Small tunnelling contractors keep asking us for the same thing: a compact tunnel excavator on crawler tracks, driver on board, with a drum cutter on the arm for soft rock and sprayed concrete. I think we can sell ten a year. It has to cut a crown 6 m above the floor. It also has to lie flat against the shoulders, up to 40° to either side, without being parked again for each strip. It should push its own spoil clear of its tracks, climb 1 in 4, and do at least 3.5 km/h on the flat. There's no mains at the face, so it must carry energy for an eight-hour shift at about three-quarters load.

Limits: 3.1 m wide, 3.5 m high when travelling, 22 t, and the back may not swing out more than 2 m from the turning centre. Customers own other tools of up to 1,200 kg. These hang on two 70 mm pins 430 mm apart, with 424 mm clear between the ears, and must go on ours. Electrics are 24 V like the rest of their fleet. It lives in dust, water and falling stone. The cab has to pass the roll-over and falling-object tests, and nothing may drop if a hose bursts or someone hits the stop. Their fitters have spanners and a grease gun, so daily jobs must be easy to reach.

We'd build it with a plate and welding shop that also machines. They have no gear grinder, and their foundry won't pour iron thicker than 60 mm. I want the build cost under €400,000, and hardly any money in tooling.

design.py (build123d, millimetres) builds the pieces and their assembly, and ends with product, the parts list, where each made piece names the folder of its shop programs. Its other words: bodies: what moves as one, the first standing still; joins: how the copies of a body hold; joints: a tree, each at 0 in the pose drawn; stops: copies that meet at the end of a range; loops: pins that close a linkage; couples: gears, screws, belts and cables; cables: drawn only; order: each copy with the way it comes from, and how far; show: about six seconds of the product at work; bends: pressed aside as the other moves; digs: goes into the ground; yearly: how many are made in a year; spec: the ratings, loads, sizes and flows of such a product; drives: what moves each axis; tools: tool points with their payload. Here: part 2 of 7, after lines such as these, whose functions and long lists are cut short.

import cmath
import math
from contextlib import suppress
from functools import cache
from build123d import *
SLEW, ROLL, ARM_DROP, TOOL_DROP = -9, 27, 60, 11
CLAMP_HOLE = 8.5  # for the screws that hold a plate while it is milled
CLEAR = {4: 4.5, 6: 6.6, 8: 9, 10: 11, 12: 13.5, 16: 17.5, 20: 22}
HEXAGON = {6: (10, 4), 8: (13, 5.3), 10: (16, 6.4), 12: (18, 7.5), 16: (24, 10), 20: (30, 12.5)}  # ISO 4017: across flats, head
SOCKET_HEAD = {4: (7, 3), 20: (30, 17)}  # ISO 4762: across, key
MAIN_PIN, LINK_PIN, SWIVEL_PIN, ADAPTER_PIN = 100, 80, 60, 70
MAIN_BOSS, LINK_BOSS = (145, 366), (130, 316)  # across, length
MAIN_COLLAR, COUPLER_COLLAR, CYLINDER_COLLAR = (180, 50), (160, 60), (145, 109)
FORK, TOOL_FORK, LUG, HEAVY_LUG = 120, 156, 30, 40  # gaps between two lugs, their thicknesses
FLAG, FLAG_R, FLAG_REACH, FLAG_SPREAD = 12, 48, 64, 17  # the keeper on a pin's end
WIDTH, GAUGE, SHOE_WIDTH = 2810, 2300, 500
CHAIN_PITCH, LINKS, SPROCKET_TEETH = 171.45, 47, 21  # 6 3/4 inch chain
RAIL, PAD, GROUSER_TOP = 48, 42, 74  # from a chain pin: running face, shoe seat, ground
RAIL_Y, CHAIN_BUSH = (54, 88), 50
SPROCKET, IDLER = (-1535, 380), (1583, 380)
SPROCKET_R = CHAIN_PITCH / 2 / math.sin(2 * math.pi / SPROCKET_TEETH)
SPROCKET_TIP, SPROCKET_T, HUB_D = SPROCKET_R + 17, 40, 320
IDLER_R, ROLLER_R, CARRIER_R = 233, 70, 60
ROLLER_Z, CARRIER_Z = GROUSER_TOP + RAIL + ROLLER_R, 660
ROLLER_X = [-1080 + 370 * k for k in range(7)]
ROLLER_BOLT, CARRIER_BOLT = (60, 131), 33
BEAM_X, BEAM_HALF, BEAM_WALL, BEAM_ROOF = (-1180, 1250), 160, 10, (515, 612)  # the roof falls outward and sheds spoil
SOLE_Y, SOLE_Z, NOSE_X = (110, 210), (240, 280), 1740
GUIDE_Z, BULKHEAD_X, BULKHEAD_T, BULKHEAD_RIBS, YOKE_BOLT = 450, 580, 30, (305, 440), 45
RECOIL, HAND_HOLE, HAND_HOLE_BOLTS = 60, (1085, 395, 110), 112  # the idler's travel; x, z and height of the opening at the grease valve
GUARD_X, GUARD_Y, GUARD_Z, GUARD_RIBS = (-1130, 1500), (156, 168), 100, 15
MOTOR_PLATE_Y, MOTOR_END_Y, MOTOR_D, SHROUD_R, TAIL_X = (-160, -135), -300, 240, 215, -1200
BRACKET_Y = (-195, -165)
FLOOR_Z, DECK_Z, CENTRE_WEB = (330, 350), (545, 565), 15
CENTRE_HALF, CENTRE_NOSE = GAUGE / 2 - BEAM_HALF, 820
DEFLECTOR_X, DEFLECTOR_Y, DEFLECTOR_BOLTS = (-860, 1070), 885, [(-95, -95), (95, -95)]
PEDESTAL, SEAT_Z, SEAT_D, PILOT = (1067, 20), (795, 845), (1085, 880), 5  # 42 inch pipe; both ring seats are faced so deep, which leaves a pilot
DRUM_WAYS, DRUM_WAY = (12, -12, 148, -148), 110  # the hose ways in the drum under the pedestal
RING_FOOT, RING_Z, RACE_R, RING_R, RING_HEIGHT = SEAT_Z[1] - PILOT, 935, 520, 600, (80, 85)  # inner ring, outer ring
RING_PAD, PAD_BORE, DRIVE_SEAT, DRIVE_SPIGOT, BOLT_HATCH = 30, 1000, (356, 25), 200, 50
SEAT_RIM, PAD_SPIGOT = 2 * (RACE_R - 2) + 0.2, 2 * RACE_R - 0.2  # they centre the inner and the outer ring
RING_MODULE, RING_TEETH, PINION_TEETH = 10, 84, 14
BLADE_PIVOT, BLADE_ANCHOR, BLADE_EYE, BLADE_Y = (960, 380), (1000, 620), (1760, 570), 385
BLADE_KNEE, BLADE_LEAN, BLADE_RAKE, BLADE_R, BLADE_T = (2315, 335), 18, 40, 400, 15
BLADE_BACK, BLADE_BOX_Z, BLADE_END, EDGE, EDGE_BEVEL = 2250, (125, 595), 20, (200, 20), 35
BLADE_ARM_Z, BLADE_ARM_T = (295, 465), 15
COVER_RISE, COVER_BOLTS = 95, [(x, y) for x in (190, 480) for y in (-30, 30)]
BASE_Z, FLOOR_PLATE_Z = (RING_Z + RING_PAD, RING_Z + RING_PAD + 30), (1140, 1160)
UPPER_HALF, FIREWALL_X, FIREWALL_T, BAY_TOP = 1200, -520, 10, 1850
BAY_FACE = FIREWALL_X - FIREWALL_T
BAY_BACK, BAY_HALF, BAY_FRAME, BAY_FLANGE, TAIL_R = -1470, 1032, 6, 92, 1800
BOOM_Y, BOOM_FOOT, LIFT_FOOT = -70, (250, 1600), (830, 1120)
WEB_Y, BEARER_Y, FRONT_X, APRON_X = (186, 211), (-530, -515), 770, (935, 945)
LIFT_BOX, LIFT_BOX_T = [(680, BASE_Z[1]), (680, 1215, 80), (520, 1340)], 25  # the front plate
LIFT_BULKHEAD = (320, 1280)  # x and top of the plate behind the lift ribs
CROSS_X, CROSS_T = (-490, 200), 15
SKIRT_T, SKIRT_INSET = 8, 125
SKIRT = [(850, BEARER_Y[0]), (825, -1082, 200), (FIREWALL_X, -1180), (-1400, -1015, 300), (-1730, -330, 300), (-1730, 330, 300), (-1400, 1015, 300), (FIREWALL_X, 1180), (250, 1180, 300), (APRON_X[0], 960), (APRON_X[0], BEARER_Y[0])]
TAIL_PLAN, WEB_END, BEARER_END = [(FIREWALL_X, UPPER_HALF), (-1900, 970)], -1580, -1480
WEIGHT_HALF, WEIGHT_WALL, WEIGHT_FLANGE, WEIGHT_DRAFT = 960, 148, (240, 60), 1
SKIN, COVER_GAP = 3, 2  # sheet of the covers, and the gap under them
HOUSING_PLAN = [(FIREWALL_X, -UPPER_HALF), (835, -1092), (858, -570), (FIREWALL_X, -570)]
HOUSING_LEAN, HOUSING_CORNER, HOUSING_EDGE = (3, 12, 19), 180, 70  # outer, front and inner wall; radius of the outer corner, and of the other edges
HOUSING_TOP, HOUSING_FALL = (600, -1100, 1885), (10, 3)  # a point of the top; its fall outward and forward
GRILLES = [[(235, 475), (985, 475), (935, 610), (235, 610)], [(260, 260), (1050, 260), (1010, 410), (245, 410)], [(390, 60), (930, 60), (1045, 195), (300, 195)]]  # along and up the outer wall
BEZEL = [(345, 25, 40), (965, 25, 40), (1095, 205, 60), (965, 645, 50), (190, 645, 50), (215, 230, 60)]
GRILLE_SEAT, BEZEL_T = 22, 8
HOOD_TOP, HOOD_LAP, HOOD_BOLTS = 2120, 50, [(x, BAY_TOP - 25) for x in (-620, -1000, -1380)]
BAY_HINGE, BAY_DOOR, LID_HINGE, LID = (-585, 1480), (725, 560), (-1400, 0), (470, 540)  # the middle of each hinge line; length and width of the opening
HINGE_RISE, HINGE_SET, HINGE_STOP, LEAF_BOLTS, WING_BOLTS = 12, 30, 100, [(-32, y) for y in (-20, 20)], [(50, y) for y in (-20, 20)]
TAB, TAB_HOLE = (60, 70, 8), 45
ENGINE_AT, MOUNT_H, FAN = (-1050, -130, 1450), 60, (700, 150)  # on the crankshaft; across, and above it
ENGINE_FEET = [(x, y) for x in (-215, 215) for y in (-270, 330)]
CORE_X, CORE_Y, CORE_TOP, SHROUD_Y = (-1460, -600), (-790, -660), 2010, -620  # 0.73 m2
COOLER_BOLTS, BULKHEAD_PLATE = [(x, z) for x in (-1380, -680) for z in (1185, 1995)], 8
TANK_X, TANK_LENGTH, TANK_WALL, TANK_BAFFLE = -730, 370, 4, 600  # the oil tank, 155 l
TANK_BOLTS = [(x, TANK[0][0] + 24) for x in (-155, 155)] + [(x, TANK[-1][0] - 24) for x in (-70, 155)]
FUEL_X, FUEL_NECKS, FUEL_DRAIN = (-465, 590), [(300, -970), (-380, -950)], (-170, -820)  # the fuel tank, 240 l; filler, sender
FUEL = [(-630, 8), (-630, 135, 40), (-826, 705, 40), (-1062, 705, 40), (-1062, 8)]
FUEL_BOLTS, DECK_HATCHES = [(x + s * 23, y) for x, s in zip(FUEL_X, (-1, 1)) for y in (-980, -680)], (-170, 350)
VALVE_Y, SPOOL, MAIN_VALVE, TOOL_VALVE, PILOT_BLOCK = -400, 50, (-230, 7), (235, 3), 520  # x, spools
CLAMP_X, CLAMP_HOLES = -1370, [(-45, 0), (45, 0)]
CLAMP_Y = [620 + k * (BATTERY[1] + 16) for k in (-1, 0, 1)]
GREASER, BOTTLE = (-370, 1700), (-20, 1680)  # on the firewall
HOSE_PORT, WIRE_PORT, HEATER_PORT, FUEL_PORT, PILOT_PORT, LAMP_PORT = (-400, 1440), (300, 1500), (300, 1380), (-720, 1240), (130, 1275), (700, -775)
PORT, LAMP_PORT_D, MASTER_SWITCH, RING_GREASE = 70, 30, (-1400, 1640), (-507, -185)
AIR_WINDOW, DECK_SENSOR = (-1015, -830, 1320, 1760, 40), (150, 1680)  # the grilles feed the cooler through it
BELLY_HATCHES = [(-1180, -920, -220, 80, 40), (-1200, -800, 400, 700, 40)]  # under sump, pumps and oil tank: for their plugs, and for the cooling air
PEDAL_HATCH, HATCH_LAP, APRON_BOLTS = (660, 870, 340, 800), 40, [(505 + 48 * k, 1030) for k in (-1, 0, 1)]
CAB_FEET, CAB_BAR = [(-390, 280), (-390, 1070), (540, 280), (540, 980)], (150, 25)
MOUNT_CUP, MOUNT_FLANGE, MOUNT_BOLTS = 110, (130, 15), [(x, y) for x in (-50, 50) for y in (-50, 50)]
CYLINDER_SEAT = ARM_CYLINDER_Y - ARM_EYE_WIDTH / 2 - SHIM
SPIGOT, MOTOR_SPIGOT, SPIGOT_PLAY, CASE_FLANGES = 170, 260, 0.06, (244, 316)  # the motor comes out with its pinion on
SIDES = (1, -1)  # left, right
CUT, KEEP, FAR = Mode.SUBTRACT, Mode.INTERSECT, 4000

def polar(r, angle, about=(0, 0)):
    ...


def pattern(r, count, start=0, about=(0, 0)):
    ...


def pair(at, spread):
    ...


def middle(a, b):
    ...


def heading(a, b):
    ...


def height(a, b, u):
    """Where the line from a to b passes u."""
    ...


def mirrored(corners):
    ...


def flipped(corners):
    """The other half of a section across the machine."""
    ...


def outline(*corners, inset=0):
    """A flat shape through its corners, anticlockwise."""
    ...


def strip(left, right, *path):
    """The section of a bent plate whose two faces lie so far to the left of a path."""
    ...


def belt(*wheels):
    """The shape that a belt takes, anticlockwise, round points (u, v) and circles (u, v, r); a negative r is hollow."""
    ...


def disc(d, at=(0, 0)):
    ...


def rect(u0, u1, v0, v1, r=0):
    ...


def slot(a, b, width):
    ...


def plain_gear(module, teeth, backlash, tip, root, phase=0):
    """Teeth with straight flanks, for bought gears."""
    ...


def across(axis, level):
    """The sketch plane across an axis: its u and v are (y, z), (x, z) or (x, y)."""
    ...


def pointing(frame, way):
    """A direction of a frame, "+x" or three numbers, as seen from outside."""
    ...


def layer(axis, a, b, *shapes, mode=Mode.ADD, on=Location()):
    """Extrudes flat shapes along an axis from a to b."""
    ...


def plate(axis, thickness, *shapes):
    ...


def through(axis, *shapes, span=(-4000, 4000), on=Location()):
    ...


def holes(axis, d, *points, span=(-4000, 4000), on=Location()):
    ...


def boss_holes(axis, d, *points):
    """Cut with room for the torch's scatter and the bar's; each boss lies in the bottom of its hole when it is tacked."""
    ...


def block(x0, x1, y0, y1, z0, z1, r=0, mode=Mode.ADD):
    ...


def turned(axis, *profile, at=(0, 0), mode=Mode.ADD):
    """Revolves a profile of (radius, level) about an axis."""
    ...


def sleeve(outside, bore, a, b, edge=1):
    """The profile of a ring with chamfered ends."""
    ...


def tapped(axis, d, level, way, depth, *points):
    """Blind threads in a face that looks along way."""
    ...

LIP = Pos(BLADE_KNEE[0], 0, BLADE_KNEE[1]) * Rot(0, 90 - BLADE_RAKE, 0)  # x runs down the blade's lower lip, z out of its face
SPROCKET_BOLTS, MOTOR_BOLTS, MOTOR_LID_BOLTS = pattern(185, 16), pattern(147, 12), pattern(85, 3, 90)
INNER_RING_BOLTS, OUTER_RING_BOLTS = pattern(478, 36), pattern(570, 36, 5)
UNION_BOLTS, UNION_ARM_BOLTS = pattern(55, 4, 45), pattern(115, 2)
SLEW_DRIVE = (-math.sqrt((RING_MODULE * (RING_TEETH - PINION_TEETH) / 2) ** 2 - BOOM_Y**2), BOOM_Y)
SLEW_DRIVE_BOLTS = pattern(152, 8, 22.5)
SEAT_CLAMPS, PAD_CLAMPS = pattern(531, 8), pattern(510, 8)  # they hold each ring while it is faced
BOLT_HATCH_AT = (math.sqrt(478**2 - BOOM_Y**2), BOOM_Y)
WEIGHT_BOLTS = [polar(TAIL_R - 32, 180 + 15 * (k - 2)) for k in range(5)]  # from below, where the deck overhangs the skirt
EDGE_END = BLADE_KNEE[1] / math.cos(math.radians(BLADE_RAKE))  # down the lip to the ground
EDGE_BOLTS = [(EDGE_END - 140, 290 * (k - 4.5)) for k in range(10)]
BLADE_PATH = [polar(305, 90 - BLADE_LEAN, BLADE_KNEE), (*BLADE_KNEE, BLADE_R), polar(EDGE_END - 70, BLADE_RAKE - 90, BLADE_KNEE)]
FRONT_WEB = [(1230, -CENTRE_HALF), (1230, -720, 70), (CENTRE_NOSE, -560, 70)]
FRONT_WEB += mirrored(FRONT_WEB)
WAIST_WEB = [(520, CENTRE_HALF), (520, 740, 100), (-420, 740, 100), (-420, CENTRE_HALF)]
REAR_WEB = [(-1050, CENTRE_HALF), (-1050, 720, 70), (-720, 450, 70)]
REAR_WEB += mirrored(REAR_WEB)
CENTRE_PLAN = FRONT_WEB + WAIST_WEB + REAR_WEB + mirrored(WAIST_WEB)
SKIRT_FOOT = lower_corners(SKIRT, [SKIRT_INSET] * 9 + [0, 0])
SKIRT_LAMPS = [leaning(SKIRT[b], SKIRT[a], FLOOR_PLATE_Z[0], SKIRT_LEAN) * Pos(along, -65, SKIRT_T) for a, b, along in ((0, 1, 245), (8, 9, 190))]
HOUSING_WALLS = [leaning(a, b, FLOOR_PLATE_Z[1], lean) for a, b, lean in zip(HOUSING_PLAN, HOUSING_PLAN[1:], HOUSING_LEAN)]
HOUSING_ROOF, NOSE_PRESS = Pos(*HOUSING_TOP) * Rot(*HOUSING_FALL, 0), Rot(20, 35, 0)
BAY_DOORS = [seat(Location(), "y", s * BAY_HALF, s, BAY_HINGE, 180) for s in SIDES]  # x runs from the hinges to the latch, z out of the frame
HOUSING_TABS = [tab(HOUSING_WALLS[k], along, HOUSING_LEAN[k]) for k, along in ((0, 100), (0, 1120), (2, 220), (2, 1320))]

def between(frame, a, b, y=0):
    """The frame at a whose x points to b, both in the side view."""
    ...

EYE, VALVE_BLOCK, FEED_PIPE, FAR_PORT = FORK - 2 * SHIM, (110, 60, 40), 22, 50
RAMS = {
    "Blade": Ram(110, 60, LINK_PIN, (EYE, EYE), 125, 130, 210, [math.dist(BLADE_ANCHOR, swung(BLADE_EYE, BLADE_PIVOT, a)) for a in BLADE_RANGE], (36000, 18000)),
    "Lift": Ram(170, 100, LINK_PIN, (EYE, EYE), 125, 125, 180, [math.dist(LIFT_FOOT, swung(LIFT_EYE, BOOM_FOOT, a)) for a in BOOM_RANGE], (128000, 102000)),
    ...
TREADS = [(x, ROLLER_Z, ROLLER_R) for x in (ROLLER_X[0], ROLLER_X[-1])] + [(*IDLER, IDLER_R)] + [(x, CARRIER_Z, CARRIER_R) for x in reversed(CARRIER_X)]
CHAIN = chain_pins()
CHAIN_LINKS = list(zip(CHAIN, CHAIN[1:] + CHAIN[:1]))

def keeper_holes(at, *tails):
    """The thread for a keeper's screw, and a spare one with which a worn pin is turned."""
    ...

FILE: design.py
def make_collar_tie():
    """Butt welded between two cylinder collars, it takes the overhung cylinders' bending off their pin"""
    half = CYLINDER_SEAT - CYLINDER_COLLAR[1]
    with BuildPart() as p:
        turned("z", *sleeve(CYLINDER_COLLAR[0], LINK_PIN + 6, -half, half))
    return p.part


# ================================================================ track frames and centre frame


def roof_at(y):
    return height((BEAM_HALF, BEAM_ROOF[0]), (-BEAM_HALF, BEAM_ROOF[1]), y)


BEAM = [(BEAM_HALF, SOLE_Z[1]), (BEAM_HALF, BEAM_ROOF[0], 35), (-BEAM_HALF, BEAM_ROOF[1], 35), (-BEAM_HALF, SOLE_Z[1])]


def hand_hole(more=0):
    x, z, high = HAND_HOLE
    return slot((x - 35, z), (x + 35, z), high + more)


def track_beam(side):
    """On the left (1) or the right (-1); the grease gun reaches the tensioner through its outer wall."""
    with BuildPart() as p:
        layer("x", *BEAM_X, strip(0, BEAM_WALL, *(BEAM if side > 0 else flipped(BEAM))))
        through("y", hand_hole(), span=(0, side * 200))
        holes("y", 10, *pair(HAND_HOLE, HAND_HOLE_BOLTS), span=(0, side * 200))
    return p.part


def make_left_track_beam():
    return track_beam(1)


def make_right_track_beam():
    return track_beam(-1)


def make_hand_hole_cover():
    with BuildPart() as p:
        plate("y", 5, hand_hole(80) & rect(0, 2000, HAND_HOLE[1] - 70, HAND_HOLE[1] + 70))
        holes("y", CLEAR[10], *pair(HAND_HOLE, HAND_HOLE_BOLTS))
    return p.part


def make_sole_bar():
    """Carries the bottom rollers; its holes lie on y = 0."""
    with BuildPart() as p:
        plate("z", SOLE_Z[1] - SOLE_Z[0], rect(BEAM_X[0], NOSE_X, SOLE_Y[0] - ROLLER_BOLT[1], SOLE_Y[1] - ROLLER_BOLT[1]))
        holes("z", 16, *((x + s * ROLLER_BOLT[0], 0) for x in ROLLER_X for s in SIDES))
    return p.part


def make_idler_cheek():
    with BuildPart() as p:
        plate("y", 20, outline((BEAM_X[1], SOLE_Z[1]), (NOSE_X, SOLE_Z[1]), (NOSE_X, 540, 50), (BEAM_X[1], 540)))
    return p.part


def make_idler_guide():
    with BuildPart() as p:
        layer("x", 1400, NOSE_X - 20, rect(-15, 15, 0, 30))
    return p.part


def make_idler_scraper():
    with BuildPart() as p:
        plate("x", 15, outline((-BEAM_HALF + 20, 485), (BEAM_HALF - 20, 485), (BEAM_HALF - 20, 560), (90, 640, 20), (-BEAM_HALF + 20, 640, 20)))
    return p.part


BEAM_IN = BEAM_HALF - BEAM_WALL


def make_spring_bulkhead():
    """It fills the beam up to its roof."""
    under = BEAM_WALL / math.cos(math.atan2(BEAM_ROOF[1] - BEAM_ROOF[0], 2 * BEAM_HALF))
    with BuildPart() as p:
        plate("x", BULKHEAD_T, outline((-BEAM_IN, 295), (BEAM_IN, 295), (BEAM_IN, roof_at(BEAM_IN) - under, -30), (-BEAM_IN, roof_at(-BEAM_IN) - under, -40)))
        holes("x", CLEAR[16], *((s * YOKE_BOLT, IDLER[1]) for s in SIDES))
    return p.part


def make_bulkhead_rib():
    """Two of them back the spring's seat, and lead its push along the beam's walls"""
    with BuildPart() as p:
        layer("z", 0, 15, outline((0, -BEAM_IN), (0, BEAM_IN), (-220, BEAM_IN), (-220, BEAM_IN - 15), (-120, 60, 60), (-120, -60, 60), (-220, 15 - BEAM_IN), (-220, -BEAM_IN)))
    return p.part


def make_beam_end():
    with BuildPart() as p:
        plate("x", BEAM_X[0] - TAIL_X, outline((BEAM_HALF, SOLE_Z[0]), *BEAM[1:3], (-BEAM_HALF, SOLE_Z[0])))
    return p.part


def make_motor_plate():
    reach = TAIL_X - SPROCKET[0]
    with BuildPart() as p:
        plate("y", MOTOR_PLATE_Y[1] - MOTOR_PLATE_Y[0], belt((0, 0, SHROUD_R), (reach, SOLE_Z[0] - SPROCKET[1]), (reach, DECK_Z[1] - SPROCKET[1])))
        holes("y", MOTOR_D + 1, (0, 0))
        holes("y", CLEAR[16], *MOTOR_BOLTS)
    return p.part


SHROUD_END = REAR_WEB[0][0] - SPROCKET[0]
SHROUD = [(SHROUD_END, DECK_Z[1] - SPROCKET[1]), (-190, 190, 188), (-190, -190, 188), (70, -190, 150), (SHROUD_END - 70, FLOOR_Z[0] - SPROCKET[1], 150), (SHROUD_END, FLOOR_Z[0] - SPROCKET[1])]


def make_motor_shroud():
    """It runs on to the centre frame, and braces the motor plate against the chain's pull."""
    with BuildPart() as p:
        plate("y", MOTOR_PLATE_Y[0] - MOTOR_END_Y, strip(0, 10, *SHROUD))
    return p.part


def make_motor_lid():
    with BuildPart() as p:
        plate("y", 6, outline(*SHROUD, inset=1))
        holes("y", CLEAR[10], *MOTOR_LID_BOLTS)
    return p.part


def make_roller_guard():
    with BuildPart() as p:
        plate("y", GUARD_Y[1] - GUARD_Y[0], outline((GUARD_X[0] + 90, GUARD_Z, 30), (GUARD_X[1], GUARD_Z, 30), (GUARD_X[1], SOLE_Z[0]), (GUARD_X[0], SOLE_Z[0])))
    return p.part


def make_guard_rib():
    with BuildPart() as p:
        plate("x", 20, outline((0, GUARD_Z + 5), (10, GUARD_Z + 5), (40, 190), (40, SOLE_Z[0]), (0, SOLE_Z[0])))
    return p.part


def make_step():
    with BuildPart() as p:
        layer("z", 0, 15, outline((-240, 0), (240, 0), (240, 88, 40), (-240, 88, 40)))
        through("z", slot((-170, 40), (170, 40), 40))
    return p.part


def make_lashing_eye():
    with BuildPart() as p:
        plate("x", 25, belt((130, roof_at(130)), (60, 602, 52), (-30, roof_at(-30))))
        holes("x", 60, (60, 600))
    return p.part


def make_carrier_bracket():
    with BuildPart() as p:
        plate("y", BRACKET_Y[1] - BRACKET_Y[0], belt((-85, DECK_Z[1] - CARRIER_Z), (85, DECK_Z[1] - CARRIER_Z), (0, 0, 58)))
        holes("y", CLEAR[12], (CARRIER_BOLT, 0), (-CARRIER_BOLT, 0))
    return p.part


def make_centre_deck():
    with BuildPart() as p:
        layer("z", *DECK_Z, outline(*CENTRE_PLAN))
        holes("z", 220, (-250, 0))  # hose way
        holes("z", CLEAR[12], *UNION_BOLTS)
        holes("z", 20, *((x + u, s * (DEFLECTOR_Y + v)) for x in DEFLECTOR_X for u, v in DEFLECTOR_BOLTS for s in SIDES))
    return p.part


def make_centre_floor():
    with BuildPart() as p:
        layer("z", *FLOOR_Z, outline(*CENTRE_PLAN))
        holes("z", 560, (0, 0))  # access to the rotary union
    return p.part


WEB_MIDDLE = (FLOOR_Z[1] + DECK_Z[0]) / 2


def make_front_web():
    with BuildPart() as p:
        layer("z", FLOOR_Z[1], DECK_Z[0], strip(0, CENTRE_WEB, *FRONT_WEB))
        holes("x", 100, *((s * 110, WEB_MIDDLE) for s in SIDES))  # blade hoses
    return p.part


def make_rear_web():
    with BuildPart() as p:
        layer("z", FLOOR_Z[1], DECK_Z[0], strip(0, CENTRE_WEB, *REAR_WEB))
        holes("x", 100, *((s * 890, WEB_MIDDLE) for s in SIDES))  # travel hoses
    return p.part


def make_waist_web():
    with BuildPart() as p:
        plate("z", DECK_Z[0] - FLOOR_Z[1], strip(0, CENTRE_WEB, *WAIST_WEB))
    return p.part


def make_pedestal():
    with BuildPart() as p:
        layer("z", DECK_Z[1], SEAT_Z[0], disc(PEDESTAL[0]))
        holes("z", PEDESTAL[0] - 2 * PEDESTAL[1], (0, 0))
    return p.part


def make_pedestal_drum():
    """Rolled from plate, it carries the pedestal's wall on down to the floor"""
    outside, wall = PEDESTAL
    with BuildPart() as p:
        layer("z", FLOOR_Z[1], DECK_Z[0], disc(outside))
        holes("z", outside - 2 * wall, (0, 0))
        for angle in DRUM_WAYS:
            reach = [(r, DRUM_WAY / 2 * r / (outside - wall) * 2) for r in (outside / 2 - 2 * wall, outside / 2 + wall)]
            loft([Rot(0, 0, angle) * across("x", r).location * Pos(0, WEB_MIDDLE) * Face(Wire([Edge.make_ellipse(wide, DRUM_WAY / 2)])) for r, wide in reach], mode=CUT)
    return p.part


def centre_rib(reach):
    """From the drum out to a web"""
    with BuildPart() as p:
        plate("y", 20, rect(PEDESTAL[0] / 2, reach - CENTRE_WEB, FLOOR_Z[1], DECK_Z[0]))
    return p.part


def make_front_rib():
    return centre_rib(CENTRE_NOSE)


def make_rear_rib():
    return centre_rib(-REAR_WEB[2][0])


def make_side_rib():
    return centre_rib(WAIST_WEB[1][1])


def make_ring_seat():
    """Faced flat within 0.15 after welding; the rim that stays centres the inner ring."""
    with BuildPart() as p:
        layer("z", *SEAT_Z, disc(SEAT_D[0]))
        holes("z", SEAT_D[1], (0, 0))
        holes("z", SEAT_RIM, (0, 0), span=(RING_FOOT, SEAT_Z[1]))
        holes("z", 20, *INNER_RING_BOLTS)
        holes("z", CLAMP_HOLE, *SEAT_CLAMPS)
    return p.part


def make_blade_lug():
    with BuildPart() as p:
        plate("y", LUG, belt((CENTRE_NOSE, FLOOR_Z[0]), (*BLADE_PIVOT, 85), (*BLADE_ANCHOR, 75), (700, DECK_Z[1] + 20), (700, DECK_Z[1]), (CENTRE_NOSE, DECK_Z[1])))
        holes("y", LINK_PIN, BLADE_PIVOT, BLADE_ANCHOR)
        holes("y", 24, (CENTRE_NOSE, DECK_Z[1]))  # cope for the deck's edge
        holes("y", 12, polar(FLAG_REACH, 180, BLADE_PIVOT), polar(FLAG_REACH, 200, BLADE_ANCHOR))
    return p.part


DEFLECTOR = [(0, 20), (0, 328, 75), (490, 305)]


def make_deflector():
    """Sweeps rock off the upper run of a track."""
    with BuildPart() as p:
        plate("x", 280, strip(0, 25, *DEFLECTOR))
        layer("z", 0, 400, outline((-140, -40), (140, -40), (140, 180), (80, 500), (-80, 500), (-140, 180)), mode=KEEP)
    return p.part


def make_deflector_leaf():
    """A second, shorter leaf backs the deflector's bend."""
    with BuildPart() as p:
        plate("x", 120, strip(25, 37, *DEFLECTOR[:2], (380, height(*DEFLECTOR[1:], 380))))
    return p.part


def make_deflector_foot():
    with BuildPart() as p:
        layer("z", 0, 20, rect(-150, 150, -135, 10, 10))
        holes("z", CLEAR[20], *DEFLECTOR_BOLTS)
    return p.part


def make_sprocket():
    """Each chain bush falls into every second gap, so the odd count of teeth shares the wear."""
    step = 360 / SPROCKET_TEETH
    teeth = [w for k in range(SPROCKET_TEETH) for w in ((*polar(SPROCKET_R, 180 + k * step), -CHAIN_BUSH / 2 - 1), (*polar(SPROCKET_TIP - 9, 180 + (k + 0.5) * step), 9))]
    with BuildPart() as p:
        plate("y", SPROCKET_T, belt(*teeth))
        holes("y", HUB_D + 1, (0, 0))
        holes("y", CLEAR[16], *SPROCKET_BOLTS)
    return p.part


# ---------------------------------------------------------------- bought running gear


def make_track():
    """A closed chain with a triple-grouser shoe on each link, held by four M16 track bolts."""
    links = [Pos(*middle(a, b)) * Rot(0, 0, heading(a, b)) for a, b in CHAIN_LINKS]
    link = outline((-58, -PAD), (58, -PAD), (68, 0), (68, RAIL), (-68, RAIL), (-68, 0))
    rail = outline(*CHAIN, inset=-30) - outline(*CHAIN, inset=38) + [at * link for at in links] - [disc(2 * r, (x, z)) for x, z, r in TREADS]
    grousers = [c for x in (-72, 0, 72) for c in ((x - 11, -PAD - 10), (x - 6, -GROUSER_TOP), (x + 6, -GROUSER_TOP), (x + 11, -PAD - 10))]
    shoe = outline(*grousers, (83, -PAD), (-83, -PAD))
    heads = [between(Location(), middle(a, b), b) * Pos(x, y, -PAD - 21) * Solid.make_cylinder(13, 11) for a, b in CHAIN_LINKS for x in (-36, 36) for y in (-71, 71)]
    with BuildPart() as p:
        for s in SIDES:
            layer("y", s * RAIL_Y[0], s * RAIL_Y[1], rail)
        plate("y", 2 * RAIL_Y[1] + 8, *(disc(CHAIN_BUSH, at) for at in CHAIN if math.dist(at, SPROCKET) > SPROCKET_TIP + CHAIN_BUSH / 2))
        plate("y", 2 * RAIL_Y[0], disc(2 * SPROCKET_TIP + 14, SPROCKET) & rect(-3000, SPROCKET[0], 0, 1000) - disc(2 * SPROCKET_TIP, SPROCKET))
        plate("y", SHOE_WIDTH, *(at * shoe for at in links))
        add(heads)
    return p.part


def make_roller_shaft():
    with BuildPart() as p:
        plate("y", 304, disc(50))
        for s in SIDES:
            layer("y", s * SOLE_Y[0], s * 152, disc(72), rect(-85, 85, 8, SOLE_Z[0] - ROLLER_Z))
        holes("z", CLEAR[16], *((a * ROLLER_BOLT[0], b * ROLLER_BOLT[1]) for a in SIDES for b in SIDES))
    return p.part


def make_roller_shell():
    half = [(55, 45), (ROLLER_R, 50), (ROLLER_R, RAIL_Y[1] + 0.2), (85, RAIL_Y[1] + 4), (85, 109), (25.05, 109)]
    with BuildPart() as p:
        turned("y", *mirrored(half), *half)
    return p.part


def make_carrier_shaft():
    with BuildPart() as p:
        turned("y", (0, BRACKET_Y[1]), (48, BRACKET_Y[1]), (48, -145), (22, -145), (22, -101), (32, -101), (32, -96), (22, -96), (22, 70), (0, 70))
        holes("y", 12, (CARRIER_BOLT, 0), (-CARRIER_BOLT, 0), span=(-170, -145))
    return p.part


def make_carrier_shell():
    with BuildPart() as p:
        turned("y", (22.05, -95), (CARRIER_R, -95), (CARRIER_R, -48), (72, -44), (72, -28), (52, -20), (52, 20), (72, 28), (72, 44), (CARRIER_R, 48), (CARRIER_R, 98, -5), (0, 98), (0, 71), (22.05, 71))
    return p.part


SPRING_SEAT, YOKE_BACK = BULKHEAD_X - IDLER[0], -340


def make_recoil_unit():
    """Seat, preloaded spring and the guide in which the tensioner's rod gives way"""
    coils = [c for k in range(5) for c in ((60, SPRING_SEAT + 65 + 60 * k), (82, SPRING_SEAT + 65 + 60 * k, 15), (82, SPRING_SEAT + 105 + 60 * k, 15), (60, SPRING_SEAT + 105 + 60 * k))]
    front, collar = SPRING_SEAT + 380, SPRING_SEAT + 330
    with BuildPart() as p:
        turned("x", (0, SPRING_SEAT), (82, SPRING_SEAT), (82, SPRING_SEAT + 50), (60, SPRING_SEAT + 50), *coils, (60, front), (30.1, front), (30.1, collar), (45.1, collar), (45.1, collar - 40 - RECOIL), (0, collar - 40 - RECOIL))
        tapped("x", 16, SPRING_SEAT, -1, 35, *((s * YOKE_BOLT, 0) for s in SIDES))
    return p.part


def make_idler_yoke():
    """Shaft, slide blocks, fork, and the grease tensioner with a valve on each side."""
    collar, valve = SPRING_SEAT + 330, HAND_HOLE[0] - IDLER[0]
    with BuildPart() as p:
        plate("y", 220, disc(70))
        for s in SIDES:
            layer("y", s * 96, s * 139, rect(-90, 90, SOLE_Z[1] - IDLER[1], GUIDE_Z - IDLER[1] - 0.5))
            layer("y", s * 96, s * 126, rect(-300, -90, -35, 35))
            layer("y", s * 50, s * 80, outline(*pattern(14, 6, 0, (valve, 0))))
        block(YOKE_BACK, -290, -126, 126, -50, 50)
        turned("x", (0, collar - 40), (45, collar - 40), (45, collar), (30, collar), (30, valve - 50), (60, valve - 50, -5), (60, YOKE_BACK), (0, YOKE_BACK))
    return p.part


def make_idler_wheel():
    half = [(262, 42), (IDLER_R, 48), (IDLER_R, 88), (205, 88), (195, 25), (85, 25), (70, 95), (35.05, 95)]
    with BuildPart() as p:
        turned("y", *mirrored(half), *half)
    return p.part


def make_travel_motor():
    """Piston motor with brake, spindle and fixed planet carrier"""
    face = MOTOR_PLATE_Y[1]
    with BuildPart() as p:
        turned("y", (0, MOTOR_END_Y), (MOTOR_D / 2, MOTOR_END_Y, -6), (MOTOR_D / 2, face), (170, face), (170, -108), (115, -108), (115, 60), (21, 60), (21, -150), (65, -150), (65, -270), (0, -270))
        layer("y", 60, 70, *(disc(40, at) for at in pattern(78, 3, 90)))
        layer("y", 70, 130, *(Pos(*at) * plain_gear(4, 23, 1, 0.95, 1.2) for at in pattern(78, 3, 90)))
        holes("y", 16, *MOTOR_BOLTS, span=(face, -108))
        tapped("y", 10, MOTOR_END_Y, -1, 20, *MOTOR_LID_BOLTS)
    return p.part


def make_travel_rotor():
    """Cylinder barrel, brake discs, shaft and sun wheel"""
    with BuildPart() as p:
        turned("y", (0, -269), (55, -269), (55, -190), (64, -190), (64, -151), (20.9, -151), (20.9, 70), (27, 70), (27, 139), (0, 139))
    return p.part


def make_travel_hub():
    flange = -SPROCKET_T / 2
    with BuildPart() as p:
        turned("y", (115.05, -107), (HUB_D / 2, -107), (HUB_D / 2, -50), (205, -50), (205, flange), (HUB_D / 2, flange), (HUB_D / 2, 165, -8), (95, 165), (85, 182), (0, 182), (0, 140), (129, 140), (129, 62), (115.05, 62))
        layer("y", 165, 173, *(outline(*pattern(9, 6, 0, at)) for at in pattern(136, 12)))
        holes("y", 16, *SPROCKET_BOLTS)
    return p.part


RACE_Z = (RING_FOOT + 33, RING_FOOT + 63)


def make_inner_ring():
    (low, high), top = RACE_Z, RING_FOOT + RING_HEIGHT[0]
    with BuildPart() as p:
        turned("z", (400, RING_FOOT), (RACE_R - 2, RING_FOOT), (RACE_R - 2, low), (RACE_R + 15, low, 14), (RACE_R + 15, high, 14), (RACE_R - 2, high), (RACE_R - 2, top), (400, top))
        through("z", plain_gear(RING_MODULE, RING_TEETH, -2.5, 1.25, 0.7, SLEW + heading((0, 0), SLEW_DRIVE)))
        holes("z", CLEAR[20], *INNER_RING_BOLTS)
    return p.part


def make_outer_ring():
    (low, high), foot = RACE_Z, RING_Z - RING_HEIGHT[1]
    with BuildPart() as p:
        turned("z", (RACE_R, foot), (RING_R, foot, -2), (RING_R, RING_Z, -2), (RACE_R, RING_Z), (RACE_R, high + 0.1), (RACE_R + 15.1, high + 0.1, 14), (RACE_R + 15.1, low - 0.1, 14), (RACE_R, low - 0.1))
        holes("z", CLEAR[20], *OUTER_RING_BOLTS)
    return p.part


def make_union_body():
    with BuildPart() as p:
        turned("z", (0, DECK_Z[1]), (80, DECK_Z[1]), (80, 930, -4), (45.05, 930), (45.05, 640), (0, 640))
        tapped("z", 12, DECK_Z[1], -1, 25, *UNION_BOLTS)
    return p.part


def make_union_spindle():
    with BuildPart() as p:
        turned("z", (0, 641), (45, 641), (45, 931), (60, 931), (60, 1130, -4), (0, 1130))
        layer("z", BASE_Z[1], BASE_Z[1] + 15, rect(-137, 137, -30, 30, 10))
        holes("z", CLEAR[12], *UNION_ARM_BOLTS)
    return p.part


def ram_barrel(name):
    """From its pin along x: eye, cap, honed tube and gland. The valve block feeds its own end, and through a steel pipe the other."""
    ram = RAMS[name]
    end, r, (long, wide, high) = ram.closed - ram.nose, ram.outside / 2, VALVE_BLOCK
    head, side = end - ram.gland, Rot(ram.valve, 0, 0)
    with BuildPart() as p:
        plate("y", ram.widths[0], disc(ram.eye))
        plate("y", min(ram.widths[0], 90), rect(0, ram.base + 1, -ram.pin / 2, ram.pin / 2))
        turned("x", (0, ram.base), (r, ram.base, -8), (r, end, -5), (ram.rod / 2 + 0.1, end), (ram.rod / 2 + 0.1, head), (ram.bore / 2, head), (ram.bore / 2, ram.floor), (0, ram.floor))
        holes("y", ram.pin, (0, 0))
        layer("y", r - 8, r + 32, rect(ram.far_port, ram.far_port + FAR_PORT, -20, 20, 6), on=side)
        if name == "Lift":
            turned("x", (r - 1, 800), (r + 3, 800), (r + 3, 825), (r - 1, 825))  # clamp band
            holes("y", 24, LIFT_BANJO, span=(-r, 22 - r))
        else:
            layer("y", r - 8, r + high, rect(ram.block, ram.block + long, -wide / 2, wide / 2, 6), on=side)
            layer("x", ram.base + FAR_PORT, head - 20, disc(FEED_PIPE, (r + 17, 0)), on=side)
        if name == "Blade":
            layer("z", r - 9, COVER_RISE, *(rect(x - 22, x + 22, -45, 45) for x, y in COVER_BOLTS[::2]))
            tapped("z", 12, COVER_RISE, 1, 20, *COVER_BOLTS)
    return p.part


LIFT_VALVE, LIFT_BANJO = (135, 300, -RAMS["Lift"].outside / 2 - 80), (153, 0)  # along the barrel, and its outer face; its hollow screw


def make_lift_valve():
    """The lift cylinder's hose-burst valve is screwed into the side of its cap; a steel line leads from it to the rod end."""
    (start, end, face), r = LIFT_VALVE, RAMS["Lift"].outside / 2
    with BuildPart() as p:
        block(start, end, face, face + 66, -45, 45, 8)
        layer("y", face + 66, 12 - r, rect(start + 5, start + 75, -30, 30, 6))
        layer("x", start - 35, start, disc(46, (face + 33, 0)))
        holes("x", 2 * r, (0, 0))
        layer("y", face, 20 - r, disc(24, LIFT_BANJO))
    return p.part


def ram_rod(name):
    """From its pin back along x: eye, chromed rod and piston."""
    ram = RAMS[name]
    tail = ram.floor - ram.closed
    with BuildPart() as p:
        plate("y", ram.widths[1], disc(ram.eye))
        turned("x", (0, tail), (ram.bore / 2 - 0.1, tail), (ram.bore / 2 - 0.1, tail + ram.piston), (ram.rod / 2, tail + ram.piston), (ram.rod / 2, -25), (0, -25))
        holes("y", ram.pin, (0, 0))
    return p.part


def bolt(d, length):
    """ISO 4017."""
    flats, head = HEXAGON[d]
    with BuildPart() as p:
        layer("z", 0, head, outline(*pattern(flats / math.sqrt(3), 6)))
        layer("z", -length, 0, disc(d))
    return p.part


def socket_screw(d, length):
    """ISO 4762."""
    head, key = SOCKET_HEAD[d]
    with BuildPart() as p:
        turned("z", (0, -length), (d / 2, -length), (d / 2, 0), (head / 2, 0), (head / 2, d), (0, d))
        through("z", outline(*pattern(key / math.sqrt(3), 6)), span=(0.45 * d, d))
    return p.part


# ================================================================ blade


def blade_back_at(z):
    """Where the back of the mouldboard's straight lips passes a height."""
    a, b = (BLADE_PATH[0], BLADE_KNEE) if z > BLADE_KNEE[1] else (BLADE_KNEE, BLADE_PATH[2])
    return height(a[::-1], b[::-1], z) - BLADE_T / abs(math.sin(math.radians(heading(a, b))))


def make_mouldboard():
    with BuildPart() as p:
        plate("y", WIDTH - 2 * BLADE_END, strip(0, -BLADE_T, *BLADE_PATH))
        holes("z", CLEAR[16], *EDGE_BOLTS, span=(-30, 10), on=LIP)
    return p.part


def make_blade_box():
    low, high = BLADE_BOX_Z
    with BuildPart() as p:
        plate("y", WIDTH - 2 * BLADE_END, strip(0, 10, (blade_back_at(high - 10), high), (BLADE_BACK, high, 35), (BLADE_BACK, low, 35), (blade_back_at(low + 10), low)))
    return p.part


def make_blade_end():
    with BuildPart() as p:
        plate("y", BLADE_END, outline((BLADE_BACK - 10, 60, 20), (BLADE_PATH[2][0] + 10, 30, 10), (BLADE_PATH[2][0] + 20, 75), (BLADE_KNEE[0] + 15, BLADE_KNEE[1], BLADE_R - 20), (BLADE_PATH[0][0] + 15, 632, 10), (BLADE_BACK - 10, 598, 20)))
    return p.part


def make_cutting_edge():
    """Its bevel looks forward."""
    top, run = EDGE_END - EDGE[0], EDGE[1] / math.tan(math.radians(EDGE_BEVEL))
    with BuildPart() as p:
        plate("y", WIDTH - 2 * BLADE_END - 4, outline((top, 0), (EDGE_END, 0), (EDGE_END - run, EDGE[1]), (top, EDGE[1])))
        holes("z", 16, *EDGE_BOLTS)
    return p.part


BLADE_FLANGE_X = 1120


def make_blade_arm_side():
    low, high = BLADE_ARM_Z[0] + BLADE_ARM_T, BLADE_ARM_Z[1] - BLADE_ARM_T
    with BuildPart() as p:
        plate("y", BLADE_ARM_T, belt((*BLADE_PIVOT, 90), (BLADE_FLANGE_X, low), (BLADE_BACK, low), (BLADE_BACK, high), (BLADE_FLANGE_X, high)))
        boss_holes("y", LINK_BOSS[0], BLADE_PIVOT)
    return p.part


def make_blade_arm_flange():
    with BuildPart() as p:
        layer("z", 0, BLADE_ARM_T, outline((BLADE_FLANGE_X, -75), (1600, -105), (2000, -105), (BLADE_BACK, -200), *mirrored([(BLADE_FLANGE_X, -75), (1600, -105), (2000, -105), (BLADE_BACK, -200)])))
    return p.part


def make_blade_rod_lug():
    with BuildPart() as p:
        plate("y", LUG, belt((BLADE_EYE[0] - 100, BLADE_ARM_Z[1]), (BLADE_EYE[0] + 200, BLADE_ARM_Z[1]), (*BLADE_EYE, 72)))
        holes("y", LINK_PIN, BLADE_EYE)
        holes("y", 12, *keeper_holes(BLADE_EYE, -30, -120))
    return p.part


def make_cylinder_cover():
    """Rides on a blade cylinder and keeps rock off its rod."""
    with BuildPart() as p:
        layer("x", -90, 620, strip(0, -8, (185, -10), (185, COVER_RISE, 20), (-185, COVER_RISE, 20), (-185, -10)))
        through("y", outline((330, -20), (630, -20), (630, 35), (430, 35)))
        holes("z", CLEAR[12], *COVER_BOLTS)
    return p.part


# ================================================================ upper frame

MOUNT_POINTS = [(ENGINE_AT[0] + x, ENGINE_AT[1] + y) for x, y in ENGINE_FEET]
CAB_MOUNT_BOLTS = [(x + u, y + v) for x, y in CAB_FEET for u, v in MOUNT_BOLTS]


def valve_bolts(x, spools):
    return [(x + a * (spools * SPOOL / 2 + 82), VALVE_Y + b * 40) for a in SIDES for b in SIDES]


VALVE_BOLTS = valve_bolts(*MAIN_VALVE) + valve_bolts(*TOOL_VALVE) + [(PILOT_BLOCK + s * 75, VALVE_Y) for s in SIDES]
HATCH_BOLTS = [(x + s * HATCH_LAP / 2, PEDAL_HATCH[2] + k * (PEDAL_HATCH[3] - PEDAL_HATCH[2]) / 4) for x, s in zip(PEDAL_HATCH, (-1, 1)) for k in range(5)]


def make_base_plate():
    nose = [(FRONT_X, BEARER_Y[1]), (FRONT_X, BOOM_Y - 190), (1000, BOOM_Y - 130, 30), (1000, BOOM_Y + 130, 30), (APRON_X[0], BOOM_Y + WEB_Y[1])]
    with BuildPart() as p:
        layer("z", *BASE_Z, outline(*reversed(SKIRT_FOOT[:-1]), *nose))
        holes("z", 40, *OUTER_RING_BOLTS)  # room for the tap and the bolts' ends
        holes("z", BOLT_HATCH, BOLT_HATCH_AT)  # slewed over each inner ring bolt in turn, it lets a socket through
        holes("z", 170, (0, 0))
        holes("z", 9, RING_GREASE)
        through("z", *(rect(*hatch) for hatch in BELLY_HATCHES))
        through("z", rect(*PEDAL_HATCH, 30))
        holes("z", DRIVE_SPIGOT + 10, SLEW_DRIVE)
        holes("z", 12, *UNION_ARM_BOLTS, *VALVE_BOLTS)
        holes("z", 10, *HATCH_BOLTS)
    return p.part


def make_belly_cover():
    rear, front, right, left = PEDAL_HATCH
    with BuildPart() as p:
        layer("z", BASE_Z[0] - 5, BASE_Z[0], rect(rear - HATCH_LAP, front + HATCH_LAP, right - HATCH_LAP, left + HATCH_LAP, 15))
        holes("z", CLEAR[10], *HATCH_BOLTS)
    return p.part


def make_ring_pad():
    """Faced flat within 0.15 after welding; the spigot that stays centres the outer ring"""
    with BuildPart() as p:
        layer("z", RING_Z, BASE_Z[0], disc(2 * RING_R))
        layer("z", RING_Z - PILOT, RING_Z, disc(PAD_SPIGOT))
        holes("z", PAD_BORE, (0, 0))
        holes("z", 20, *OUTER_RING_BOLTS)
        holes("z", CLAMP_HOLE, *PAD_CLAMPS)
        holes("z", 9, RING_GREASE)
    return p.part


def make_drive_seat():
    """Bored for the slew drive's spigot after welding, from the centre of the ring pad"""
    with BuildPart() as p:
        layer("z", 0, DRIVE_SEAT[1], disc(DRIVE_SEAT[0]))
        holes("z", DRIVE_SPIGOT + SPIGOT_PLAY, (0, 0))
        holes("z", 16, *SLEW_DRIVE_BOLTS)
    return p.part


def make_hatch_plug():
    with BuildPart() as p:
        turned("z", (0, -20), (BOLT_HATCH / 2 + 0.3, -20, -2), (BOLT_HATCH / 2 + 0.3, 0), (33, 0), (33, 6, -2), (0, 6))
    return p.part


def make_main_web():
    with BuildPart() as p:
        plate("y", WEB_Y[1] - WEB_Y[0], belt((WEB_END, BASE_Z[1]), (FRONT_X, BASE_Z[1]), (FRONT_X, 1330), (*BOOM_FOOT, 135), (FIREWALL_X, 1260), (FIREWALL_X, FLOOR_PLATE_Z[0]), (WEB_END, FLOOR_PLATE_Z[0])))
        boss_holes("y", MAIN_COLLAR[0], BOOM_FOOT)
        through("y", slot((-120, 1210), (130, 1210), 180))  # hose way
    return p.part


def make_front_plate():
    with BuildPart() as p:
        plate("y", 2 * WEB_Y[0], strip(0, LIFT_BOX_T, *LIFT_BOX))
    return p.part


def make_lift_rib():
    """It backs a lift lug, from the front plate to the bulkhead"""
    (x, top), lean = LIFT_BULKHEAD, heading(*LIFT_BOX[1:])
    behind, end = LIFT_BOX[0][0] - LIFT_BOX_T, polar(LIFT_BOX_T, lean + 90, LIFT_BOX[2])
    knee = (behind, height(end, polar(100, lean, end), behind), LIFT_BOX[1][2] - LIFT_BOX_T)
    with BuildPart() as p:
        plate("y", HEAVY_LUG, outline((x, BASE_Z[1]), (behind, BASE_Z[1]), knee, end, (x, top)))
    return p.part


def make_lift_bulkhead():
    with BuildPart() as p:
        layer("x", LIFT_BULKHEAD[0] - LIFT_BOX_T, LIFT_BULKHEAD[0], rect(-WEB_Y[0], WEB_Y[0], BASE_Z[1], LIFT_BULKHEAD[1]))
    return p.part


def make_lift_lug():
    """It reaches back over the front plate's bend."""
    heel = LIFT_BOX[-1][0]
    with BuildPart() as p:
        plate("y", HEAVY_LUG, belt((heel, BASE_Z[1]), (LIFT_FOOT[0] + 100, BASE_Z[1]), (*LIFT_FOOT, 92), (heel, 1222)))
        through("y", outline(*LIFT_BOX, (heel, BASE_Z[1])))
        holes("y", LINK_PIN, LIFT_FOOT)
        holes("y", 12, *keeper_holes(LIFT_FOOT, 290, 20))
    return p.part


def make_deck_bearer():
    with BuildPart() as p:
        plate("y", BEARER_Y[1] - BEARER_Y[0], outline((BEARER_END, BASE_Z[1]), (SKIRT_FOOT[0][0] + 10, BASE_Z[1]), (SKIRT[0][0] + 8, FLOOR_PLATE_Z[0]), (BEARER_END, FLOOR_PLATE_Z[0])))
    return p.part


def cross_member(length):
    with BuildPart() as p:
        plate("x", CROSS_T, rect(0, length, BASE_Z[1], FLOOR_PLATE_Z[0]))
    return p.part


def make_left_cross_member():
    return cross_member(880)


def make_right_cross_member():
    return cross_member(430)


def make_front_panel():
    with BuildPart() as p:
        plate("x", CROSS_T, outline((BEARER_Y[1], BASE_Z[1]), (BOOM_Y - WEB_Y[1], BASE_Z[1]), (BOOM_Y - WEB_Y[1], 1300), (BEARER_Y[1], FLOOR_PLATE_Z[1])))
    return p.part

def make_apron():
    with BuildPart() as p:
        layer("x", *APRON_X, outline((BOOM_Y + WEB_Y[1], BASE_Z[0]), (SKIRT_FOOT[9][1], BASE_Z[0]), (SKIRT_FOOT[9][1], BASE_Z[1]), (SKIRT[9][1], FLOOR_PLATE_Z[0]), (BOOM_Y + WEB_Y[1], FLOOR_PLATE_Z[0])))
        holes("x", 8, *APRON_BOLTS)
    return p.part


@cache
def skirt_form():
    """The room that the skirt plates are folded round."""
    top, foot = [(*c[:2], FLOOR_PLATE_Z[0]) for c in SKIRT], [(*c[:2], BASE_Z[1]) for c in SKIRT_FOOT]
    walls = [[top[k - 1], top[k], foot[k], foot[k - 1]] for k in range(len(top))]
    form = Solid(Shell([Face(Wire.make_polygon(corners)) for corners in (*walls, top, foot)])).fix()
    for corner, a, b in zip(SKIRT, top, foot):
        if len(corner) > 2:
            form = form.fillet(corner[2], [form.edges().sort_by_distance((Vector(a) + Vector(b)) / 2)[0]])
    return form


def skirt(side, lamp=None):
    """The folded plate on the left (1), at the tail (0) or on the right (-1)."""
    slopes = [f for f in skirt_form().faces() if -0.9 < f.normal_at().Z < -0.1 and side == (f.center().X > SKIRT[2][0]) * math.copysign(1, f.center().Y)]
    with BuildPart() as p:
        thicken(slopes, SKIRT_T)
        if lamp:
            holes("z", 56, (0, 0), span=(-20, 20), on=lamp)
    return p.part


def make_right_skirt():
    return skirt(-1, SKIRT_LAMPS[0])


def make_left_skirt():
    return skirt(1, SKIRT_LAMPS[1])


def make_tail_skirt():
    return skirt(0)


def make_tail_deck():
    with BuildPart() as p:
        layer("z", *FLOOR_PLATE_Z, outline(*TAIL_PLAN, *mirrored(TAIL_PLAN)) & disc(2 * TAIL_R))
        through("z", *(rect(*hatch) for hatch in BELLY_HATCHES))
        holes("z", CLEAR[20], *WEIGHT_BOLTS)
        holes("z", 16, *MOUNT_POINTS)
        holes("z", 12, *((TANK_X + x, y) for x, y in TANK_BOLTS))
        holes("z", 8, *((CLAMP_X + x, y) for x, _ in CLAMP_HOLES for y in CLAMP_Y))
    return p.part


def make_right_deck():
    with BuildPart() as p:
        layer("z", *FLOOR_PLATE_Z, outline(HOUSING_PLAN[0], (*HOUSING_PLAN[1], HOUSING_CORNER), (SKIRT[0][0] + 10, BEARER_Y[1]), (FIREWALL_X, BEARER_Y[1])))
        through("z", *(rect(x - 150, x + 150, -950, -700, 40) for x in DECK_HATCHES))
        holes("z", 12, *FUEL_BOLTS)
        holes("z", LAMP_PORT_D, LAMP_PORT)
    return p.part


def make_left_deck():
    inner = BOOM_Y + WEB_Y[1]
    with BuildPart() as p:
        layer("z", *FLOOR_PLATE_Z, outline((FIREWALL_X, inner), (APRON_X[1], inner), (APRON_X[1], SKIRT[9][1] + 8), (SKIRT[8][0], UPPER_HALF - 10, 300), (FIREWALL_X, UPPER_HALF)))
        through("z", rect(-250, 120, 280, 1020, 60), rect(280, 780, 430, 830, 60))
        holes("z", MOUNT_CUP + 2, *CAB_FEET)
        holes("z", 12, *CAB_MOUNT_BOLTS)
    return p.part


FIREWALL_BOLTS = pair(GREASER, 100) + pair(BOTTLE, 95)


def hose_port(more=0):
    return slot((-40, 0), (40, 0), 210 + more)


def make_firewall():
    """On the right it rises to close the housing's back."""
    deck, inner = FLOOR_PLATE_Z[1], HOUSING_PLAN[3][1] - (BAY_TOP - FLOOR_PLATE_Z[1]) * math.tan(math.radians(HOUSING_LEAN[2]))
    with BuildPart() as p:
        layer("x", BAY_FACE, FIREWALL_X, outline((-UPPER_HALF, deck), (BAY_HALF, deck), (BAY_HALF, BAY_TOP), (inner, BAY_TOP), (-855, 1987, HOUSING_EDGE), (-1160, 1933, HOUSING_EDGE)))
        through("x", Pos(*HOSE_PORT) * hose_port(), rect(*AIR_WINDOW))
        holes("x", PORT, WIRE_PORT, HEATER_PORT, FUEL_PORT)
        holes("x", 10, *FIREWALL_BOLTS)
        holes("x", 12, DECK_SENSOR)
    return p.part


def doorway(size, more=0):
    """The opening behind a service door, from its hinge line."""
    return rect(HINGE_SET - more, HINGE_SET + size[0] + more, -size[1] / 2 - more, size[1] / 2 + more, 20 + more)


def hinges(size):
    return [Pos(0, s * (size[1] / 2 - 90), 0) for s in SIDES]


def hinge_holes(size, bolts):
    return [(x, y + at.position.Y) for at in hinges(size) for x, y in bolts]


def latch_at(size):
    return HINGE_SET + size[0] - 65, 0


def bay_frame(side):
    """A side of the engine bay, on the left (1) or the right (-1)"""
    path = [(BAY_FACE, side * BAY_HALF), (BAY_BACK, side * BAY_HALF, 20), (BAY_BACK, side * (BAY_HALF - BAY_FLANGE))]
    door = BAY_DOORS[SIDES.index(side)]
    with BuildPart() as p:
        layer("z", FLOOR_PLATE_Z[1], BAY_TOP, strip(0, side * BAY_FRAME, *path))
        through("z", doorway(BAY_DOOR), on=door)
        holes("z", CLEAR[6], *hinge_holes(BAY_DOOR, LEAF_BOLTS), on=door)
        holes("y", 8, *HOOD_BOLTS)
        if side > 0:
            holes("y", 26, MASTER_SWITCH)
            holes("y", CLEAR[6], *pattern(28, 2, 90, MASTER_SWITCH))
    return p.part


def make_left_bay_frame():
    return bay_frame(1)


def make_right_bay_frame():
    return bay_frame(-1)


def make_cooler_bulkhead():
    """It parts the cold air from the hot, up to the hood, and holds the cooler"""
    deck, rear, top = FLOOR_PLATE_Z[1], BAY_BACK + 2 * SKIN, CORE_TOP + 15
    with BuildPart() as p:
        layer("y", CORE_Y[0] - BULKHEAD_PLATE, CORE_Y[0], outline((rear, deck), (BAY_FACE, deck), (BAY_FACE, BAY_TOP), (BAY_FACE - 8, BAY_TOP), (BAY_FACE - 8, top), (rear, top)))
        through("y", rect(CORE_X[0] + 25, CORE_X[1] - 20, deck + 45, CORE_TOP - 35, 15))
        holes("y", CLEAR[10], *COOLER_BOLTS)
    return p.part


def weight_casting():
    """Cast steel, because the foundry pours iron only 60 thick"""
    deck, (flange, flange_t) = FLOOR_PLATE_Z[1], WEIGHT_FLANGE
    draft = lambda z: (z - deck) * math.tan(math.radians(WEIGHT_DRAFT))
    inner, ledge = TAIL_R - WEIGHT_WALL, deck + flange_t
    with BuildPart() as p:
        turned("z", (TAIL_R - flange, deck), (TAIL_R, deck), (TAIL_R - draft(BAY_TOP), BAY_TOP), (inner + draft(BAY_TOP), BAY_TOP), (inner + draft(ledge), ledge, 20), (TAIL_R - flange + draft(ledge), ledge))
        plan = rect(-2 * TAIL_R, BAY_BACK - COVER_GAP, -WEIGHT_HALF, WEIGHT_HALF)
        extrude(Plane.XY.offset(deck) * plan, BAY_TOP - deck, (0, 0, 1), taper=WEIGHT_DRAFT, mode=KEEP)
    return p.part


def make_counterweight():
    """Tapped in its foot: the heads of its bolts bear on the rolled plate of the deck."""
    with BuildPart() as p:
        add(weight_casting())
        tapped("z", 20, FLOOR_PLATE_Z[1], -1, 40, *WEIGHT_BOLTS)
    return p.part


def cover_tab(lean):
    """Flat bar, mitred so that it leans with the wall of its cover"""
    width, high, thick = TAB
    with BuildPart() as p:
        plate("x", width, outline((thick * math.tan(math.radians(lean)), -thick), (high, -thick), (high, 0), (0, 0)))
        holes("z", 10, (0, TAB_HOLE))
    return p.part


def make_outer_tab():
    return cover_tab(HOUSING_LEAN[0])


def make_inner_tab():
    return cover_tab(HOUSING_LEAN[2])


# ================================================================ covers


@cache
def housing_body(more=0):
    """The right housing as a solid, grown by more: a core, and all round it the radius of the edges."""
    faces = [Plane(at * Pos(0, 0, -HOUSING_EDGE)) for at in (*HOUSING_WALLS, HOUSING_ROOF)]
    with BuildPart() as p:
        block(FIREWALL_X - 100, 1200, -1400, -400, FLOOR_PLATE_Z[1] - 100, 2400)
        for face in faces:
            split(bisect_by=face, keep=Keep.BOTTOM)
        fillet([e for e in p.edges() if all(abs(f.to_local_coords(e.center()).Z) < 0.01 for f in faces[:2])], HOUSING_CORNER - HOUSING_EDGE)
        offset(amount=HOUSING_EDGE + more)
        block(FIREWALL_X + COVER_GAP, 1200, -1400, -400, FLOOR_PLATE_Z[1] + COVER_GAP, 2400, mode=KEEP)
    return p.part


def housing_sheet(lowest, highest, rear=-1, front=1):
    """The faces of the housing whose normals have so much z, and so much x."""
    thicken([f for f in housing_body().faces() if lowest < f.normal_at().Z < highest and rear < f.normal_at().X < front], -SKIN)


def housing_rim(edge):
    """An edge that is no part of the butt welds between wall, top and nose."""
    middle = edge @ 0.5
    return edge.is_closed or edge.length > 2 * SKIN and (middle.X < FIREWALL_X + 2 * COVER_GAP or middle.Z < HOUSING_TOP[2] - 2 * HOUSING_EDGE)


def make_right_housing():
    with BuildPart() as p:
        housing_sheet(0.01, 0.5)
        through("z", outline(*BEZEL, inset=GRILLE_SEAT), span=(-20, 20), on=HOUSING_WALLS[0])
        for at in HOUSING_TABS:
            holes("z", CLEAR[10], (0, TAB_HOLE), span=(-5, 20), on=at)
    return p.part


def make_housing_top():
    cap = (HOUSING_ROOF.inverse() * Pos(*FUEL_NECKS[0], FLOOR_PLATE_Z[1] + FUEL[2][1] + 65)).position
    with BuildPart() as p:
        housing_sheet(0.5, 1, front=0.3)
        holes("z", 120, (cap.X, cap.Y), span=(-20, 20), on=HOUSING_ROOF)  # for the fuel cap
    return p.part


def make_housing_nose():
    """The doubly curved edge between top and front is pressed and let in; trimmed along the press's stroke, its rim leaves a V for the weld."""
    inside = [f for f in housing_body(-SKIN).faces() if f.normal_at().Z > 0.5 and f.normal_at().X > 0.3]
    with BuildPart() as p:
        extrude(inside, 6 * SKIN, pointing(NOSE_PRESS, "+z"))
        add(housing_body(), mode=KEEP)
    return p.part


def make_grille_frame():
    with BuildPart() as p:
        layer("z", 0, BEZEL_T, outline(*BEZEL))
        through("z", *(outline(*((*c, 12) for c in opening)) for opening in GRILLES))
    return p.part


def make_grille():
    louvres = []
    for opening in GRILLES:
        low, high = opening[0][1], opening[2][1]
        left, right = max(opening[0][0], opening[3][0]), min(opening[1][0], opening[2][0])
        louvres += [slot((left + 20, v), (right - 20, v), 9) for v in range(low + 15, high - 8, 18)]
    with BuildPart() as p:
        layer("z", -3, 0, outline(*BEZEL, inset=GRILLE_SEAT + 2))
        through("z", *louvres)
    return p.part
